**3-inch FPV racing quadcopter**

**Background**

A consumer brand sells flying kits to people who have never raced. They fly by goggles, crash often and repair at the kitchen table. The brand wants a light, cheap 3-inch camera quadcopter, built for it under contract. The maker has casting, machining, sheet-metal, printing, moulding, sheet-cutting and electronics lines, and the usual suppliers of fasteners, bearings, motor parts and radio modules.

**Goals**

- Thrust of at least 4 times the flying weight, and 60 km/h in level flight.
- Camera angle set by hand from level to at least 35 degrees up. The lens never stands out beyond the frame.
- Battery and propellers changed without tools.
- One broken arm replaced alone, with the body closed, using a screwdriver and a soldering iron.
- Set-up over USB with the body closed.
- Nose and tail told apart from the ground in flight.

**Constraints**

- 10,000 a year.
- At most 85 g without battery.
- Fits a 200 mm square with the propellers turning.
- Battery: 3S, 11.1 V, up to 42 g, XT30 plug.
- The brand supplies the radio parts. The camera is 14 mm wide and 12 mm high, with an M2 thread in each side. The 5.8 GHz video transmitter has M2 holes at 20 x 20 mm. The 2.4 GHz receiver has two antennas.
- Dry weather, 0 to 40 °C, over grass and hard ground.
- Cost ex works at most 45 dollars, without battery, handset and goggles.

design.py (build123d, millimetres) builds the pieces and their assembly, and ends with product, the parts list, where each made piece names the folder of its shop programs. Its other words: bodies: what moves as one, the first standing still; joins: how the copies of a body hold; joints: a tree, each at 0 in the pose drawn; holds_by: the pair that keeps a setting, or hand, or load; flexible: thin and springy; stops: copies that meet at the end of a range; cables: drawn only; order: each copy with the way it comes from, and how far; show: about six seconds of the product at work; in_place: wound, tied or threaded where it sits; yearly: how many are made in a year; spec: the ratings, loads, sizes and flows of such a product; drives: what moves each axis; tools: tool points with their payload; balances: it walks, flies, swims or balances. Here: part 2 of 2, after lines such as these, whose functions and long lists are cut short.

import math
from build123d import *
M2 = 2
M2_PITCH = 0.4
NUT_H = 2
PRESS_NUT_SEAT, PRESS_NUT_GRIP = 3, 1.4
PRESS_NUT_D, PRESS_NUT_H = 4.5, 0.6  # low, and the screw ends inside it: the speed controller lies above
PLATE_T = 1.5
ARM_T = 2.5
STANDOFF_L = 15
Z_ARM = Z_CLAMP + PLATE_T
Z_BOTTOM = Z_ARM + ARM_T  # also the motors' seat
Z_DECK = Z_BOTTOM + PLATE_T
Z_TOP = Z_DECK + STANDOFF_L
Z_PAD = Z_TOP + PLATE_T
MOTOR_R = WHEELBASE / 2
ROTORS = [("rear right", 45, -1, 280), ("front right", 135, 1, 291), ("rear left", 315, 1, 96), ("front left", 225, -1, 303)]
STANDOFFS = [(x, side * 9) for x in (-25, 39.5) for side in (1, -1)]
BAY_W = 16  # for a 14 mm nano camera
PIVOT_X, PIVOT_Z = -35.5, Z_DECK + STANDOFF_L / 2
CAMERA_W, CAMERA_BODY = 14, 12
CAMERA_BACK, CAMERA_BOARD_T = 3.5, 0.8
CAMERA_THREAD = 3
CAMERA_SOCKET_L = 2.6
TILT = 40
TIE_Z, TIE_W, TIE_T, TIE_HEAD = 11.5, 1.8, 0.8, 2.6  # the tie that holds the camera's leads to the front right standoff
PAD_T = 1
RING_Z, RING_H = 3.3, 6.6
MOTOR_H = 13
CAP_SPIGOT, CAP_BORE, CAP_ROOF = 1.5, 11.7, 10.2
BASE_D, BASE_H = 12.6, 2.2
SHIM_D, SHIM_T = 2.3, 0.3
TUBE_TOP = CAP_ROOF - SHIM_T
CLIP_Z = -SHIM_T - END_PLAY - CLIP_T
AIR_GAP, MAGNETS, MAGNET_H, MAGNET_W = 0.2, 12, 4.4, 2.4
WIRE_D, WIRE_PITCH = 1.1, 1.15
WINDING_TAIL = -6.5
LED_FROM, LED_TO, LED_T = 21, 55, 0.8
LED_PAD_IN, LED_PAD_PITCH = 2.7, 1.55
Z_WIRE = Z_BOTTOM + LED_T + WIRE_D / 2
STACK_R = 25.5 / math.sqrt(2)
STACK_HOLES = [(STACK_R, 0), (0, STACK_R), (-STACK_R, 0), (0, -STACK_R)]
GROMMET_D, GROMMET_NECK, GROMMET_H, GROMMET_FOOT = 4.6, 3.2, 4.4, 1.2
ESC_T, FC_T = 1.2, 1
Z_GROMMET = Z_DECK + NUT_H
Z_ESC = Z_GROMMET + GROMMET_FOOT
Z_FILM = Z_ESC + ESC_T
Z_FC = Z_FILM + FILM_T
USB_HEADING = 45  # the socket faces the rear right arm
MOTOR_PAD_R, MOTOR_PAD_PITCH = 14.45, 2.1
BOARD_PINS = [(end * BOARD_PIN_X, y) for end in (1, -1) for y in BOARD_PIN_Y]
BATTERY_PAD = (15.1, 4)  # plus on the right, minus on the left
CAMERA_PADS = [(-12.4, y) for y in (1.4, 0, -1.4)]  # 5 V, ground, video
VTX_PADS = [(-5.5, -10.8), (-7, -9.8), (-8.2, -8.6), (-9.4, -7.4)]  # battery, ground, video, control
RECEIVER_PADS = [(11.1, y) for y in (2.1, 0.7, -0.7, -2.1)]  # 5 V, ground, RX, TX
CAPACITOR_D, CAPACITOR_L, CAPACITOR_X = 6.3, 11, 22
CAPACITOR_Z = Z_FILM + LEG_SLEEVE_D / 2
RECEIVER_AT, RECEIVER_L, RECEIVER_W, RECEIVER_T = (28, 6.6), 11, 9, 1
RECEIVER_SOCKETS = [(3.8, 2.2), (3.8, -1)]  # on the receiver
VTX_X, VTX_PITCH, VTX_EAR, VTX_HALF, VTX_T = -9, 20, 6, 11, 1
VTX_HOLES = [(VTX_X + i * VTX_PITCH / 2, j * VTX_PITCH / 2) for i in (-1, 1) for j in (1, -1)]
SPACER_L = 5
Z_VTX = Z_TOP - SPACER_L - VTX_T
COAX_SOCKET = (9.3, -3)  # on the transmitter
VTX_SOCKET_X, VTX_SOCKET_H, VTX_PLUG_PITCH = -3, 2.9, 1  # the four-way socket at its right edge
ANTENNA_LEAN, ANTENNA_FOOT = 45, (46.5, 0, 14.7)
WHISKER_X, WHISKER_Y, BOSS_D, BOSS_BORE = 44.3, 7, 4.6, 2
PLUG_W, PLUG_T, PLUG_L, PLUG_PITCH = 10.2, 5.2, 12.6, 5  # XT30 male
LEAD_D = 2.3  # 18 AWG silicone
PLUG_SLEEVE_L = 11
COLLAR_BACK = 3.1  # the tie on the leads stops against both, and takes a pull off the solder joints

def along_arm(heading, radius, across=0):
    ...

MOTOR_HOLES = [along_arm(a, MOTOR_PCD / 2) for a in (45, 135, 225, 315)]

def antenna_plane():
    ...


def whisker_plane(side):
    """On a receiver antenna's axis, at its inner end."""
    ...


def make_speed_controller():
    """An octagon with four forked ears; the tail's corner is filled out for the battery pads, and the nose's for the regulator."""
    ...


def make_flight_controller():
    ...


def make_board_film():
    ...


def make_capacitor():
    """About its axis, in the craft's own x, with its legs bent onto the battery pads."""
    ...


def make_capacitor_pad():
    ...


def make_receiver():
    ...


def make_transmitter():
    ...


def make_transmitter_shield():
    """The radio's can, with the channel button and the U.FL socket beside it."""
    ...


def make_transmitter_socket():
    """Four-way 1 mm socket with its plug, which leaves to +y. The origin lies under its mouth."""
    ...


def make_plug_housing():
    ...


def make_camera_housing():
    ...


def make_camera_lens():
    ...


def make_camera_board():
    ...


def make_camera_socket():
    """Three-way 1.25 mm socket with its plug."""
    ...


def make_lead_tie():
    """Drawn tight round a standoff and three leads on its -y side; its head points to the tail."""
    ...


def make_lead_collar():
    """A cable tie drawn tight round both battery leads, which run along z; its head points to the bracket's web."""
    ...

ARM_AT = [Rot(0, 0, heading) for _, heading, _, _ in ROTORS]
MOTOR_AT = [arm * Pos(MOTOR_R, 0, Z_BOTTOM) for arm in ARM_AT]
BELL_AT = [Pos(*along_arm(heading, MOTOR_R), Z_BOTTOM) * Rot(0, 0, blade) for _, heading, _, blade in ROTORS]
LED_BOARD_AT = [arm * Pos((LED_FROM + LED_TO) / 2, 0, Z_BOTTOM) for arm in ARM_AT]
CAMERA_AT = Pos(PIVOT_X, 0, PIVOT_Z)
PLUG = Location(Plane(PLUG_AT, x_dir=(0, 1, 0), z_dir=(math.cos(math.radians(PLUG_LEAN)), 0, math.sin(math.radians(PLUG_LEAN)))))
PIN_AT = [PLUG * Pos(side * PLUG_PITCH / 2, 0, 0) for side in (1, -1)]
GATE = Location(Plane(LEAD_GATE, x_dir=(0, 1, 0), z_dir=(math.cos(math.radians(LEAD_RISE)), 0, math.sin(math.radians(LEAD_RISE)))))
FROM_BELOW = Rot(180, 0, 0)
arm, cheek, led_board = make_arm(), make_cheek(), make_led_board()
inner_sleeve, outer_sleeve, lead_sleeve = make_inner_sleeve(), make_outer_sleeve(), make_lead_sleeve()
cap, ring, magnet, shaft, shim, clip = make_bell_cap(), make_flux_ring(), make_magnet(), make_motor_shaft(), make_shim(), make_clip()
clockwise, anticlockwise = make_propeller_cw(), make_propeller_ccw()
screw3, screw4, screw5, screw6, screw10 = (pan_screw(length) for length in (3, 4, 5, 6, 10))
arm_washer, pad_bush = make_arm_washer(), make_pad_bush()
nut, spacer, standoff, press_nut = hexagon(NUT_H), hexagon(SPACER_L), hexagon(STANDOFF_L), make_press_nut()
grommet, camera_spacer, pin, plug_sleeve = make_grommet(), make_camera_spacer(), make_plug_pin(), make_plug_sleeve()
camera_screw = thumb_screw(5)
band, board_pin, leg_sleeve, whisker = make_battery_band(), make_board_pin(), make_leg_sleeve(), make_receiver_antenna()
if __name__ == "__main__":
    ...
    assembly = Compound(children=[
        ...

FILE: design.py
        *[at * Pos(x, y, -ARM_T) * FROM_BELOW * screw5 for at in MOTOR_AT for x, y in MOTOR_HOLES],  # Motor screw
        *[at * cap for at in BELL_AT],  # Bell cap
        *[at * Pos(0, 0, RING_Z) * ring for at in BELL_AT],  # Flux ring
        *[at * Rot(0, 0, 360 / MAGNETS * k) * Pos(0, 0, RING_Z + RING_H - CAP_SPIGOT) * magnet for at in BELL_AT for k in range(MAGNETS)],  # Magnet
        *[at * shaft for at in BELL_AT],  # Motor shaft
        *[at * Pos(0, 0, z) * shim for at in BELL_AT for z in (-SHIM_T, TUBE_TOP)],  # Shim
        *[at * Pos(0, 0, CLIP_Z) * clip for at in MOTOR_AT],  # Shaft clip
        *[at * Pos(0, 0, MOTOR_H) * clockwise for at, rotor in zip(BELL_AT, ROTORS) if rotor[2] < 0],  # Propeller CW
        *[at * Pos(0, 0, MOTOR_H) * anticlockwise for at, rotor in zip(BELL_AT, ROTORS) if rotor[2] > 0],  # Propeller CCW
        *[at * led_board for at in LED_BOARD_AT[0::2]],  # Rear LED board
        *[at * led_board for at in LED_BOARD_AT[1::2]],  # Front LED board
        *[at * Pos(0, 0, Z_ARM) * inner_sleeve for at in ARM_AT],  # Inner sleeve
        *[at * Pos(0, 0, Z_ARM) * outer_sleeve for at in ARM_AT],  # Outer sleeve
        *[Pos(x, y, Z_BOTTOM) * FROM_BELOW * screw10 for x, y in STACK_HOLES],  # Board screw
        *[Pos(x, y, z) * nut for z in (Z_DECK, Z_GROMMET + GROMMET_H) for x, y in STACK_HOLES],  # Board nut
        *[Pos(x, y, Z_GROMMET) * grommet for x, y in STACK_HOLES],  # Grommet
        Pos(0, 0, Z_ESC) * make_speed_controller(),  # Speed controller-1
        Pos(0, 0, Z_FC) * make_flight_controller(),  # Flight controller-1
        Pos(0, 0, Z_FILM) * make_board_film(),  # Board film-1
        *[Pos(x, y, (Z_ESC + Z_FC + FC_T) / 2) * board_pin for x, y in BOARD_PINS],  # Board pin
        Pos(0, 0, CAPACITOR_Z) * make_capacitor(),  # Capacitor-1
        *[Pos(0, 0, CAPACITOR_Z) * Rot(turn, 0, 0) * leg_sleeve for turn in (0, 180)],  # Leg sleeve
        Pos(CAPACITOR_X + CAPACITOR_L / 2, 0, Z_DECK) * make_capacitor_pad(),  # Capacitor pad-1
        Pos(*RECEIVER_AT, Z_DECK) * make_receiver(),  # Receiver-1
        *[Location(whisker_plane(side)) * whisker for side in (1, -1)],  # Receiver antenna
        Pos(VTX_X, 0, Z_VTX) * make_transmitter(),  # Video transmitter-1
        Pos(VTX_X, 0, Z_VTX + VTX_T) * make_transmitter_shield(),  # Transmitter shield-1
        Pos(VTX_X + VTX_SOCKET_X, VTX_HALF - 0.4, Z_VTX + VTX_T) * make_transmitter_socket(),  # Transmitter socket-1
        *[Pos(x, y, Z_TOP - SPACER_L) * spacer for x, y in VTX_HOLES],  # Transmitter spacer
        *[Pos(x, y, Z_VTX) * FROM_BELOW * screw3 for x, y in VTX_HOLES],  # Transmitter screw
        *[Pos(x, y, Z_PAD) * pad_bush for x, y in VTX_HOLES[:2]],  # Pad bush
        *[Pos(x, y, Z_PAD + PAD_T) * screw5 for x, y in VTX_HOLES[:2]],  # Pad screw
        *[Pos(x, y, Z_PAD) * screw4 for x, y in VTX_HOLES[2:]],  # Ear screw
        CAMERA_AT * make_camera_housing(),  # Camera housing-1
        CAMERA_AT * make_camera_lens(),  # Camera lens-1
        CAMERA_AT * make_camera_board(),  # Camera board-1
        CAMERA_AT * make_camera_socket(),  # Camera socket-1
        *[CAMERA_AT * Rot(-90 * side, 0, 0) * Pos(0, 0, CAMERA_W / 2) * camera_spacer for side in (1, -1)],  # Camera spacer
        *[CAMERA_AT * Rot(-90 * side, 0, 0) * Pos(0, 0, BAY_W / 2 + PLATE_T) * camera_screw for side in (1, -1)],  # Camera screw
        Pos(*STANDOFFS[0], TIE_Z) * make_lead_tie(),  # Lead tie-1
        PLUG * make_plug_housing(),  # Battery plug-1
        *[at * pin for at in PIN_AT],  # Plug pin
        *[at * plug_sleeve for at in PIN_AT],  # Plug sleeve
        GATE * Pos(0, 0, -COLLAR_BACK) * make_lead_collar(),  # Lead collar-1
    ])


# ---------------------------------------------------------------- the product

def copies(name, *numbers):
    return [f"{name}-{n}" for n in numbers]


def thread(male, start, end):
    return {"male": male, "d": M2, "pitch": M2_PITCH, "from": list(start), "to": list(end)}


def screw_entry(length, material="steel", locked=True):
    return {"bought": f"pan head screw M2x{length}, cross recess PH0, JIS B 1111, {material}" + ", with thread-locking patch" * locked, "material": material,
            "finish": "blackened steel" if material == "steel" else "black plastic", "threads": [thread(True, (0, 0, 0), (0, 0, -length))]}


def hexagon_entry(name, length, material, finish):
    return {"bought": name, "material": material, "finish": finish, "threads": [thread(False, (0, 0, 0), (0, 0, length))]}


def carbon(folder):
    return {"folder": folder, "material": "phenolic laminate", "finish": "#2c2c2f plastic"}


INSULATION = {"black": "black rubber", "red": "#cf1f1a plastic", "yellow": "#e8c81e plastic"}


def cable(d, colour, *points):
    """Points are (place, direction), on the frame unless a body's name comes first."""
    return {"d": d, "finish": INSULATION[colour], "through": [[p[0] if len(p) > 2 else "frame", list(p[-2]), list(Vector(p[-1]).normalized())] for p in points]}


def arm_point(heading, radius, across, z, slope=0):
    return (*along_arm(heading, radius, across), z), (*along_arm(heading, 1), slope)


def phase_leads(heading):
    """Three leads from the speed controller to the LED board, and three from there to the windings.

    Before the USB socket they leave the board's underside, which gives the plug its way."""
    start, rise, bend, slope = (Z_ESC - WIRE_D / 2, 0, 8.2, -0.6) if heading == USB_HEADING else (Z_FILM + WIRE_D / 2, 0.35, 9.4, -2.4)
    for k in (-1, 0, 1):
        yield cable(WIRE_D, "black", arm_point(heading, MOTOR_PAD_R, k * MOTOR_PAD_PITCH, start, rise),
                    arm_point(heading, 18, k * (MOTOR_PAD_PITCH + LED_PAD_PITCH) / 2, bend, slope), arm_point(heading, LED_FROM + 1, k * LED_PAD_PITCH, Z_WIRE),
                    arm_point(heading, LED_FROM + LED_PAD_IN, k * LED_PAD_PITCH, Z_WIRE))
        yield cable(WIRE_D, "black", arm_point(heading, LED_TO - LED_PAD_IN, k * LED_PAD_PITCH, Z_WIRE), arm_point(heading, MOTOR_R - 9, k * WIRE_PITCH, Z_WIRE),
                    arm_point(heading, MOTOR_R + WINDING_TAIL, k * WIRE_PITCH, Z_WIRE))


def lead_point(place, across, back):
    """Beside and behind a location, heading along its z."""
    return tuple((place * Pos(across, 0, -back)).position), tuple(place.z_axis.direction)


def battery_lead(side, colour):
    """From the top of its pad round the rear grommet, over the capacitor's shoulder, and through the collar and the bracket to the plug."""
    x, y = BATTERY_PAD
    z = Z_FILM + LEAD_D / 2
    return cable(LEAD_D, colour, ((x, side * y, z), (1, side * 0.3, 0)), ((STACK_R + 1, side * 4.7, z), (1, 0, 0.05)),
                 ((30, side * 3.4, 14.7), (1, -side * 0.28, 0.15)), ((35.3, side * 1.7, 15.6), (1, -side * 0.3, 0.35)),
                 *[lead_point(GATE, side * LEAD_D / 2, back) for back in (COLLAR_BACK, -1)], ((49, side * 2.4, 29.5), (1, 0, 0.5)),
                 *[lead_point(PLUG, side * PLUG_PITCH / 2, back) for back in (PLUG_SLEEVE_L, 0.5)])


SIGNAL_D = 0.7
Z_PADS = Z_FC + FC_T + SIGNAL_D / 2
SOCKET_X = PIVOT_X + CAMERA_BACK + CAMERA_BOARD_T + CAMERA_SOCKET_L


def camera_lead(k, colour):
    """From the camera's plug in a slack loop to the tie, and on under the transmitter to its pad."""
    plug_y, x, y = 1.25 * (1 - k), STANDOFFS[0][0] + 0.75 * (k - 1), STANDOFFS[0][1] - (2.7 if k == 1 else 2.45)
    return cable(SIGNAL_D, colour, ("camera", (SOCKET_X, plug_y, PIVOT_Z), (1, 0, 0)), ((x, plug_y, 11.3), (0, 0, -1)), ((x, (plug_y + y) / 2, 8.8 - 0.6 * k), (0, 1, 0)),
                 ((x, y, TIE_Z), (0, 0, 1)), ((x + 3, 5.9 - 0.4 * k, 15.35 - 0.6 * k), (1, -0.2, 0)), ((-17.5, 5.4 - 1.05 * k, 14.5 - 0.4 * k), (1, -0.4, -0.25)),
                 ((*CAMERA_PADS[k], Z_PADS), (1, -0.5, -0.15)))


def transmitter_lead(k, colour):
    """From its pad across under the transmitter, and round the far edge into the plug; long enough to lay the transmitter aside."""
    (x, y), plug_x, plug_y = VTX_PADS[k], VTX_X + VTX_SOCKET_X + (1.5 - k) * VTX_PLUG_PITCH, VTX_HALF + 0.6
    low, high = Z_VTX - 1.6, Z_VTX + VTX_T + VTX_SOCKET_H / 2
    return cable(SIGNAL_D, colour, ((x, y, Z_FC + FC_T), (0, 0.2, 1)), ((x - 0.8, y + 3.2, low + 0.3), (-0.2, 1, 0)), ((plug_x, plug_y, low), (0, 1, 0)),
                 ((plug_x, plug_y + 2.3, (low + high) / 2), (0, 0, 1)), ((plug_x, plug_y, high), (0, -1, 0)))


def receiver_lead(k, colour):
    """Past the rear grommet and over the battery's lead, clear of the USB plug's way."""
    return cable(SIGNAL_D, colour, ((*RECEIVER_PADS[k], Z_PADS), (1, 0.3, 0.5)), ((17, 6.3 - 0.9 * k, 14.3), (1, 0.6, 0)), ((22.3, 10 - 0.8 * k, 12.6), (1, 0.35, -1)),
                 ((RECEIVER_AT[0] - 4, RECEIVER_AT[1] + 3.6 - 0.8 * k, Z_DECK + RECEIVER_T), (0.2, 0, -1)))


def whisker_lead(side, socket):
    """Coax from a socket of the receiver, between the rear standoffs and up into the antenna's inner end."""
    return cable(0.8, "black", ((RECEIVER_AT[0] + socket[0] + 1, RECEIVER_AT[1] + socket[1], Z_DECK + RECEIVER_T + 1.1), (1, -0.5, 0)),
                 ((39.5, 2 + side * 2.6, 8.6), (1, side * 0.3 - 0.6, 0.1)), ((WHISKER_X, side * 2.9, 14), (0.1, 0, 1)), (tuple(whisker_plane(side).origin), (0, side, 0.4)))


camera_leads = [camera_lead(k, colour) for k, colour in enumerate(("red", "black", "yellow"))]
transmitter_leads = [transmitter_lead(k, colour) for k, colour in enumerate(("red", "black", "yellow", "black"))]
receiver_leads = [*[receiver_lead(k, colour) for k, colour in enumerate(("red", "black", "black", "black"))], *map(whisker_lead, (1, -1), RECEIVER_SOCKETS)]
coax = cable(1, "black", ((VTX_X + COAX_SOCKET[0] + 1, COAX_SOCKET[1], Z_VTX + VTX_T + 1.4), (1, -0.1, 0)), ((14, -6, 17), (1, -0.3, -0.35)), ((27, -8.2, 11.5), (1, 0, -0.3)),
             ((39, -2.5, 10.3), (1, 0.55, 0.15)), (ANTENNA_FOOT, tuple(antenna_plane().z_dir)))

STATOR = "wound stator of brushless motor 1104, 9 slots, 4300 KV, 11.1 V 6 A, with leads"
BEARING = "ball bearing 681X-ZZ 1.5 x 4 x 2"
CAMERA = "FPV nano camera 14 mm with two M2 brass inserts, 700 TVL, 5 V 0.1 A"
TRANSMITTER = "video transmitter module 5.8 GHz, 25 to 200 mW, 6 to 24 V 0.2 A, holes 20 x 20"
PLUG_NAME = "battery plug XT30 male, 30 A peak"
PROPELLERS = ["Propeller CW-1", "Propeller CCW-1", "Propeller CCW-2", "Propeller CW-2"]
LED_BOARDS = ["Rear LED board-1", "Front LED board-1", "Rear LED board-2", "Front LED board-2"]
TRANSMITTER_UNIT = ["Video transmitter-1", "Transmitter shield-1", "Transmitter socket-1"]
CAMERA_UNIT = ["Camera housing-1", "Camera lens-1", "Camera board-1", "Camera socket-1"]
PINS = copies("Board pin", *range(1, len(BOARD_PINS) + 1))
MOTORS = range(1, 5)
ABOVE, BELOW = [0, 0, 1], [0, 0, -1]


def magnets(n):
    return copies("Magnet", *range(MAGNETS * (n - 1) + 1, MAGNETS * n + 1))


def put(what, way, travel):
    return {"put": what, "from": list(way), "travel": travel}


def arm_steps(n):
    """One arm with its motor, built aside."""
    lower, upper, heading = 2 * n - 1, 2 * n, ROTORS[n - 1][1]
    return [{"group": f"bell {n}", "steps": [{"put": [f"Bell cap-{n}"]}, put([f"Motor shaft-{n}"], ABOVE, 20), put([f"Flux ring-{n}"], BELOW, 15), put(magnets(n), BELOW, 15),
                                             put([f"Shim-{upper}"], BELOW, 15)]},  # once cured, it is balanced with a dab of putty between two magnets
            {"group": f"motor {n}", "steps": [{"put": [f"Motor base-{n}"]}, put([f"Bearing outer ring-{lower}", f"Bearing inner ring-{lower}"], BELOW, 5),
                                              put([f"Bearing outer ring-{upper}", f"Bearing inner ring-{upper}"], ABOVE, 5),
                                              put([f"Stator core-{n}", f"Stator winding-{n}", f"Lead sleeve-{n}"], ABOVE, 12), put([f"@bell {n}"], ABOVE, 15),
                                              put([f"Shim-{lower}"], BELOW, 3), put([f"Shaft clip-{n}"], (*along_arm(heading, -1), 0), 8)]},
            {"group": f"arm {n}", "steps": [{"put": [f"Arm-{n}"]}, put([LED_BOARDS[n - 1]], ABOVE, 5), put([f"@motor {n}"], ABOVE, 5),
                                            put(copies("Motor screw", *range(4 * n - 3, 4 * n + 1)), BELOW, 8),
                                            {"put": [f"Outer sleeve-{n}"], "in_place": "threaded"}]}]  # slid on over the root, then shrunk; the inner one waits loose over the LEDs


product = {
    "name": "3-inch FPV racing quadcopter",
    "yearly": 10000,
    "pieces": {
        "Bottom plate": carbon("bottom_plate"),
        "Clamp plate": carbon("clamp_plate"),
        "Top plate": carbon("top_plate"),
        "Arm": carbon("arm"),
        "Cheek": carbon("cheek"),
        "Battery pad": {"folder": "battery_pad", "material": "rubber NBR", "finish": "#303033 rubber"},
        "Tail bracket": {"folder": "tail_bracket", "material": "TPU", "finish": "black plastic"},
        "Motor base": {"folder": "motor_base", "material": "aluminium 6061-T6", "finish": "aluminium", "threads": [thread(False, (x, y, 0), (x, y, BASE_H)) for x, y in MOTOR_HOLES]},
        "Bell cap": {"folder": "bell_cap", "material": "aluminium 6061-T6", "finish": "aluminium"},
        "Flux ring": {"folder": "flux_ring", "material": "free-cutting steel 11SMnPb30", "finish": "nickel"},
        "Propeller CW": {"folder": "propeller_cw", "material": "PA6", "finish": "#62625f clear plastic"},
        "Propeller CCW": {"folder": "propeller_ccw", "material": "PA6", "finish": "#62625f clear plastic"},
        "Speed controller": {"folder": "speed_controller", "material": "FR4", "finish": "black plastic"},
        "Flight controller": {"folder": "flight_controller", "material": "FR4", "finish": "black plastic"},
        "Board film": {"folder": "board_film", "material": "PET", "finish": "black plastic"},
        "Front LED board": {"folder": "front_led_board", "material": "FR4", "finish": "black plastic"},
        "Rear LED board": {"folder": "rear_led_board", "material": "FR4", "finish": "black plastic"},
        "Stator core": {"bought": STATOR, "material": "silicon steel", "finish": "green paint", "grams": 1.15},
        "Stator winding": {"bought": STATOR, "material": "copper", "finish": "copper", "grams": 0.7},
        "Lead sleeve": {"bought": STATOR, "material": "silicone", "finish": "#b5382c rubber", "grams": 0.02},
        "Magnet": {"bought": "arc magnet NdFeB N52H, R5.7 x R6.48, 2.4 wide, 4.4 long", "material": "NdFeB", "finish": "nickel", "grams": 0.07},
        "Motor shaft": {"bought": "motor shaft 1.5 x 19.6, hardened and ground, knurled seat, clip groove", "material": "stainless steel 420", "finish": "steel", "grams": 0.26},
        "Bearing outer ring": {"bought": BEARING, "material": "bearing steel", "finish": "steel", "grams": 0.08},
        "Bearing inner ring": {"bought": BEARING, "material": "bearing steel", "finish": "steel", "grams": 0.05},
        "Shim": {"bought": "shim washer 1.5 x 2.3 x 0.3", "material": "brass", "finish": "brass"},
        "Shaft clip": {"bought": "E-clip DIN 6799, size 1.2", "material": "spring steel", "finish": "blackened steel", "flexible": True},
        "Inner sleeve": {"bought": "heat-shrink sleeve 8 x 9", "material": "polyolefin rubber", "finish": "black rubber", "flexible": True},
        "Outer sleeve": {"bought": "heat-shrink sleeve 8 x 16", "material": "polyolefin rubber", "finish": "black rubber", "flexible": True},
        "Plug sleeve": {"bought": "heat-shrink sleeve 4 x 11", "material": "polyolefin rubber", "finish": "black rubber", "flexible": True},
        "Leg sleeve": {"bought": "heat-shrink sleeve 1 x 6", "material": "polyolefin rubber", "finish": "black rubber", "flexible": True},
        "Capacitor pad": {"bought": "double-sided foam tape 9 x 4 x 2", "material": "foam", "finish": "black rubber"},
        "Board pin": {"bought": "solder pin 0.5 x 3, tinned brass", "material": "brass", "finish": "tin"},
        "Battery band": {"bought": "rubber band, 9 inside x 5 x 1", "material": "rubber", "finish": "#38383b rubber"},
        "Grommet": {"bought": "damping grommet M2, 4.6 x 4.4, for a 1.2 mm board", "material": "silicone", "finish": "black rubber"},
        "Press nut": {"bought": "knurled press nut M2", "material": "steel", "finish": "zinc steel", "threads": [thread(False, (0, 0, -PRESS_NUT_GRIP), (0, 0, PRESS_NUT_H))]},
        "Standoff": hexagon_entry("hexagon standoff M2 x 15, female-female, 4 across flats, aluminium", STANDOFF_L, "aluminium", "black anodised"),
        "Transmitter spacer": hexagon_entry("hexagon standoff M2 x 5, female-female, 4 across flats, aluminium", SPACER_L, "aluminium", "black anodised"),
        "Board nut": hexagon_entry("hexagon nut M2, nylon", NUT_H, "nylon", "black plastic"),
        "Arm screw": screw_entry(6),
        "Arm washer": {"bought": "plain washer ISO 7092, 2.2 x 4.5 x 0.3", "material": "steel", "finish": "blackened steel"},
        "Frame screw": screw_entry(6),
        "Motor screw": screw_entry(5),
        "Pad screw": screw_entry(5),
        "Pad bush": {"bought": "spacer ring 2.2 x 3.4 x 1, aluminium", "material": "aluminium", "finish": "black anodised"},
        "Camera screw": {"bought": "knurled thumb screw M2x5, head 8 x 4, aluminium", "material": "aluminium", "finish": "black anodised",
                         "threads": [thread(True, (0, 0, 0), (0, 0, -5))]},  # no locking patch: it is turned by hand
        "Ear screw": screw_entry(4),
        "Transmitter screw": screw_entry(3),
        "Board screw": screw_entry(10, "nylon", locked=False),  # the upper nut is turned a turn further into its grommet than drawn, which locks it
        "Lead tie": {"bought": "cable tie 1.8 x 100, cut off at its head", "material": "nylon", "finish": "black plastic", "flexible": True},
        "Lead collar": {"bought": "cable tie 1.8 x 100, cut off at its head", "material": "nylon", "finish": "black plastic", "flexible": True},
        "Camera spacer": {"bought": "plastic washer M2, 2.2 x 4.4 x 1, nylon", "material": "nylon", "finish": "black plastic"},
        "Camera housing": {"bought": CAMERA, "material": "PC", "finish": "black plastic", "grams": 2.1,
                           "threads": [thread(False, (0, side * CAMERA_W / 2, 0), (0, side * (CAMERA_W / 2 - CAMERA_THREAD), 0)) for side in (1, -1)]},
        "Camera lens": {"bought": CAMERA, "material": "glass", "finish": "#5a6468 plastic", "grams": 0.015},
        "Camera board": {"bought": CAMERA, "material": "FR4", "finish": "#b9b79f plastic", "grams": 0.7},
        "Camera socket": {"bought": CAMERA, "material": "nylon", "finish": "white plastic", "grams": 0.1},
        "Video transmitter": {"bought": TRANSMITTER, "material": "FR4", "finish": "black plastic", "grams": 2.6},
        "Transmitter shield": {"bought": TRANSMITTER, "material": "nickel silver", "finish": "nickel", "grams": 0.7},
        "Transmitter socket": {"bought": TRANSMITTER, "material": "nylon", "finish": "white plastic", "grams": 0.1},
        "Antenna": {"bought": "sleeve dipole antenna 5.8 GHz with U.FL lead", "material": "brass in heat-shrink", "finish": "black rubber", "grams": 1.1},
        "Receiver": {"bought": "radio receiver module 2.4 GHz with two U.FL sockets, 5 V 0.1 A", "material": "FR4", "finish": "black plastic", "grams": 0.5},
        "Receiver antenna": {"bought": "whisker antenna 2.4 GHz in heat-shrink, with U.FL lead", "material": "copper in heat-shrink", "finish": "black rubber", "grams": 0.1},
        "Capacitor": {"bought": "low-ESR electrolytic capacitor 220 uF 16 V, 6.3 x 11", "material": "aluminium", "finish": "black plastic", "grams": 0.6},
        "Battery plug": {"bought": PLUG_NAME, "material": "nylon", "finish": "#ffa812 plastic", "grams": 0.45},
        "Plug pin": {"bought": PLUG_NAME, "material": "brass", "finish": "gold", "grams": 0.3},
    },
    "bodies": {
        "frame": ["Bottom plate-1"],
        **{f"rotor {n}": [f"Bell cap-{n}", f"Flux ring-{n}", f"Motor shaft-{n}", f"Shaft clip-{n}", PROPELLERS[n - 1], *magnets(n),
                          *copies("Shim", 2 * n - 1, 2 * n), *copies("Bearing inner ring", 2 * n - 1, 2 * n)] for n in MOTORS},
        "camera": [*CAMERA_UNIT, *copies("Camera spacer", 1, 2), *copies("Camera screw", 1, 2)],
    },
    "joins": [
        *[[f"Press nut-{n}", "Bottom plate-1", "press"] for n in range(1, 9)],
        *[join for n in MOTORS for join in (
            [f"Stator core-{n}", f"Motor base-{n}", "glue"], *[[m, f"{seat}-{n}", "glue"] for m in magnets(n) for seat in ("Flux ring", "Bell cap")],  # north and south in turn
            [f"Flux ring-{n}", f"Bell cap-{n}", "press"], *[[f"Bearing outer ring-{k}", f"Motor base-{n}", "press"] for k in (2 * n - 1, 2 * n)],  # wet with retaining compound
            [f"Motor shaft-{n}", f"Bell cap-{n}", "press"],  # to a depth gauge, which sets the bell's end play
            [f"Shaft clip-{n}", f"Motor shaft-{n}", "snap"], [PROPELLERS[n - 1], f"Motor shaft-{n}", "press"], [f"Grommet-{n}", "Speed controller-1", "snap"],
            [LED_BOARDS[n - 1], f"Arm-{n}", "glue"],
            [f"Inner sleeve-{n}", f"Arm-{n}", "press"], [f"Outer sleeve-{n}", f"Arm-{n}", "press"])],  # shrunk on by heat
        *[join for n in (1, 2) for join in ([f"Plug sleeve-{n}", f"Plug pin-{n}", "press"], [f"Leg sleeve-{n}", "Capacitor-1", "press"])],  # shrunk on by heat
        *[[pin, board, "solder"] for pin in PINS for board in ("Speed controller-1", "Flight controller-1")],
        ["Board film-1", "Speed controller-1", "glue"], ["Capacitor-1", "Speed controller-1", "solder"],
        ["Capacitor pad-1", "Bottom plate-1", "glue"], ["Capacitor-1", "Capacitor pad-1", "glue"],
        ["Receiver-1", "Bottom plate-1", "glue"], ["Battery pad-1", "Top plate-1", "glue"],  # double-sided tape
        ["Tail bracket-1", "Standoff-3", "press"], ["Tail bracket-1", "Standoff-4", "press"], ["Antenna-1", "Tail bracket-1", "press"],
        *[[f"Receiver antenna-{n}", "Tail bracket-1", "clamp"] for n in (1, 2)],  # the soft notches are narrower than the antennas
        *[[f"Battery band-{n}", "Top plate-1", "tie"] for n in (1, 2)],  # closed rings, stretched on over the plate's ends
        ["Lead tie-1", "Standoff-1", "tie"],
    ],
    "joints": [
        *[{"name": f"rotor {n}", "type": "hinge", "on": "frame", "moves": f"rotor {n}", "at": [*along_arm(heading, MOTOR_R), Z_BOTTOM], "axis": [0, 0, sense]}
          for n, (_, heading, sense, _) in zip(MOTORS, ROTORS)],
        {"name": "camera tilt", "type": "hinge", "on": "frame", "moves": "camera", "at": [PIVOT_X, 0, PIVOT_Z], "axis": [0, 1, 0], "range": [-TILT, TILT],
         "holds_by": ["Camera screw-1", "Cheek-1"]},  # both screws clamp; they are slackened to set the angle, level to 40 degrees up in flight
    ],
    "stops": [{"joint": "camera tilt", "at": TILT, "between": ["Camera housing-1", "Top plate-1"]}, {"joint": "camera tilt", "at": -TILT, "between": ["Camera housing-1", "Bottom plate-1"]}],

    # 4300 rpm/V is 2.2 mN m per ampere: 5 A steady, 6 A at full throttle, 33,000 rpm with the propeller on 3S.
    "drives": [{"joint": f"rotor {n}", "by": [f"Stator core-{n}", f"Flux ring-{n}"], "rated": 0.011, "peak": 0.013, "speed": 198000, "brake": False} for n in MOTORS],
    "tools": [{"on": "Top plate-1", "at": [0, 0, Z_PAD + PAD_T], "payload_kg": 0.042}],  # a 3S 450 mAh pack under the two bands
    "balances": True,  # it flies
    # Rails
    #   Battery, 7.4 or 11.1 V; 24 A at full throttle and 15 A after a burst, both capped: XT30 plug (15 A steady, 30 A in bursts), two 18 AWG leads,
    #   the speed controller's battery pads, 220 uF across them. It feeds the bridges and their gate drivers, passes up two of the board pins
    #   to the flight controller, and from its pads to the video transmitter (0.2 A).
    #   5 V, 1 A: the flight controller's step-down converter or USB, each through its own diode, for camera (0.1 A), receiver (0.1 A) and the 3.3 V regulator.
    #   3.3 V, 0.5 A: that regulator, for processor, gyro and display chip. The speed controller has its own 3.3 V regulator for its four processors.
    # Drives and sensors
    #   Each motor, 5 A steady and 6 A at full throttle, where the speed controller caps it: one bridge of the speed controller,
    #   three 26 AWG leads, the LED board's three tracks, three more leads.
    #   The bridges brake and sense the rotor by its back-EMF; there are no brakes or encoders. The LEDs light from two phases.
    #   Camera: 5 V, ground, video to the display chip. Transmitter: battery, ground, video, control on a keyed plug; coax to the antenna.
    #   Receiver: 5 V, ground and UART 1; coax to its two antennas at the tail. The gyro is on the flight controller's SPI bus.
    # Stop: the handset's disarm switch or loss of signal cuts all four bridges; the plug is the only power switch.
    # A fuse is missed: the red lead needs one against a short, and its place and rating have still to be worked out.
    # The plug is keyed, and the flight controller measures the pack and warns in the goggles before it runs flat.
    "cables": [battery_lead(1, "red"), battery_lead(-1, "black"), *[lead for _, heading, _, _ in ROTORS for lead in phase_leads(heading)],
               *camera_leads, *transmitter_leads, *receiver_leads, coax],
    "order": [
        *[step for n in MOTORS for step in arm_steps(n)],
        # The boards are joined on the bench, where both sides are open; the twelve short motor leads are soldered to them there too.
        {"group": "capacitor", "steps": [{"put": ["Capacitor-1"]}, {"put": copies("Leg sleeve", 1, 2), "in_place": "threaded"}]},  # before the legs are bent
        {"group": "boards", "steps": [{"put": ["Speed controller-1"]}, put(["Board film-1"], ABOVE, 3), put(PINS, ABOVE, 5), put(["Flight controller-1"], ABOVE, 5),
                                      *[put([f"Grommet-{n}"], (x / STACK_R, y / STACK_R, 0), 6) for n, (x, y) in enumerate(STACK_HOLES, 1)], put(["@capacitor"], ABOVE, 8)]},
        {"group": "cage", "steps": [{"put": CAMERA_UNIT}, *[step for n, side in ((1, 1), (2, -1)) for step in (
            put([f"Camera spacer-{n}"], (0, side, 0), 3), put([f"Cheek-{n}"], (0, side, 0), 3), put([f"Camera screw-{n}"], (0, side, 0), 7))]]},
        {"group": "tail", "steps": [{"put": ["Tail bracket-1"]}, put(["Antenna-1"], antenna_plane().z_dir, 18), put(copies("Receiver antenna", 1, 2), BELOW, 5)]},
        {"group": "transmitter", "steps": [{"put": TRANSMITTER_UNIT}, put(copies("Transmitter spacer", *MOTORS), ABOVE, 3), put(copies("Transmitter screw", *MOTORS), BELOW, 5)]},
        {"group": "lid", "steps": [{"put": ["Top plate-1"]}, put(["Battery pad-1"], ABOVE, 3), put(copies("Pad bush", 1, 2), ABOVE, 3),
                                   {"put": copies("Battery band", 1, 2), "in_place": "threaded"}]},
        {"group": "plug", "steps": [{"put": ["Battery plug-1", *copies("Plug pin", 1, 2)]}, put(copies("Plug sleeve", 1, 2), -PLUG.z_axis.direction, 5)]},
        {"put": ["Bottom plate-1"]},
        put(copies("Press nut", *range(1, 9)), ABOVE, 3),
        put(copies("Board screw", *MOTORS), BELOW, 12),
        put(copies("Board nut", *MOTORS), ABOVE, 10),
        put(copies("Standoff", *MOTORS), ABOVE, 5),
        put(copies("Frame screw", *MOTORS), BELOW, 8),
        *[put([f"@arm {n}"], BELOW, 25) for n in MOTORS],
        put(["Clamp plate-1"], BELOW, 5),
        put(copies("Arm washer", *range(1, 9)), BELOW, 3),
        put(copies("Arm screw", *range(1, 9)), BELOW, 8),
        put(["Receiver-1"], ABOVE, 20),
        put(["Capacitor pad-1"], ABOVE, 20),
        put(["@boards"], ABOVE, 20),
        put(copies("Board nut", 5, 6, 7, 8), ABOVE, 5),
        {"put": copies("Inner sleeve", *MOTORS), "in_place": "threaded"},  # the motor leads are soldered to the LED boards from above; then these are drawn over them and shrunk
        put(["@cage"], ABOVE, 20),
        {"put": ["Lead tie-1"], "in_place": "tied"},
        put(["@tail"], ABOVE, 12),
        put(["@plug"], ABOVE, 10),  # its leads go down through the bracket, and are soldered on top of their pads
        {"put": ["Lead collar-1"], "in_place": "tied"},
        put(["@transmitter"], ABOVE, 15),  # its plug and the antenna's are pushed on while both sockets lie open
        put(["@lid"], ABOVE, 15),
        put(copies("Frame screw", 5, 6, 7, 8), ABOVE, 8),
        put([*copies("Pad screw", 1, 2), *copies("Ear screw", 1, 2)], ABOVE, 7),
        put(PROPELLERS, ABOVE, 8),
    ],
    "show": [{"move": {"camera tilt": 35}, "seconds": 1},
             {"move": {f"rotor {n}": 360 for n in MOTORS}, "seconds": 1.2},
             {"light": True, "seconds": 0.3},
             {"move": {f"rotor {n}": 2160 for n in MOTORS}, "seconds": 2, "steady": True},
             {"move": {"rotor 1": 3960, "rotor 2": 3240, "rotor 3": 3960, "rotor 4": 3240}, "seconds": 1.5, "steady": True}],
    "spec": {"grams": 75, "volts": 11.1},
}
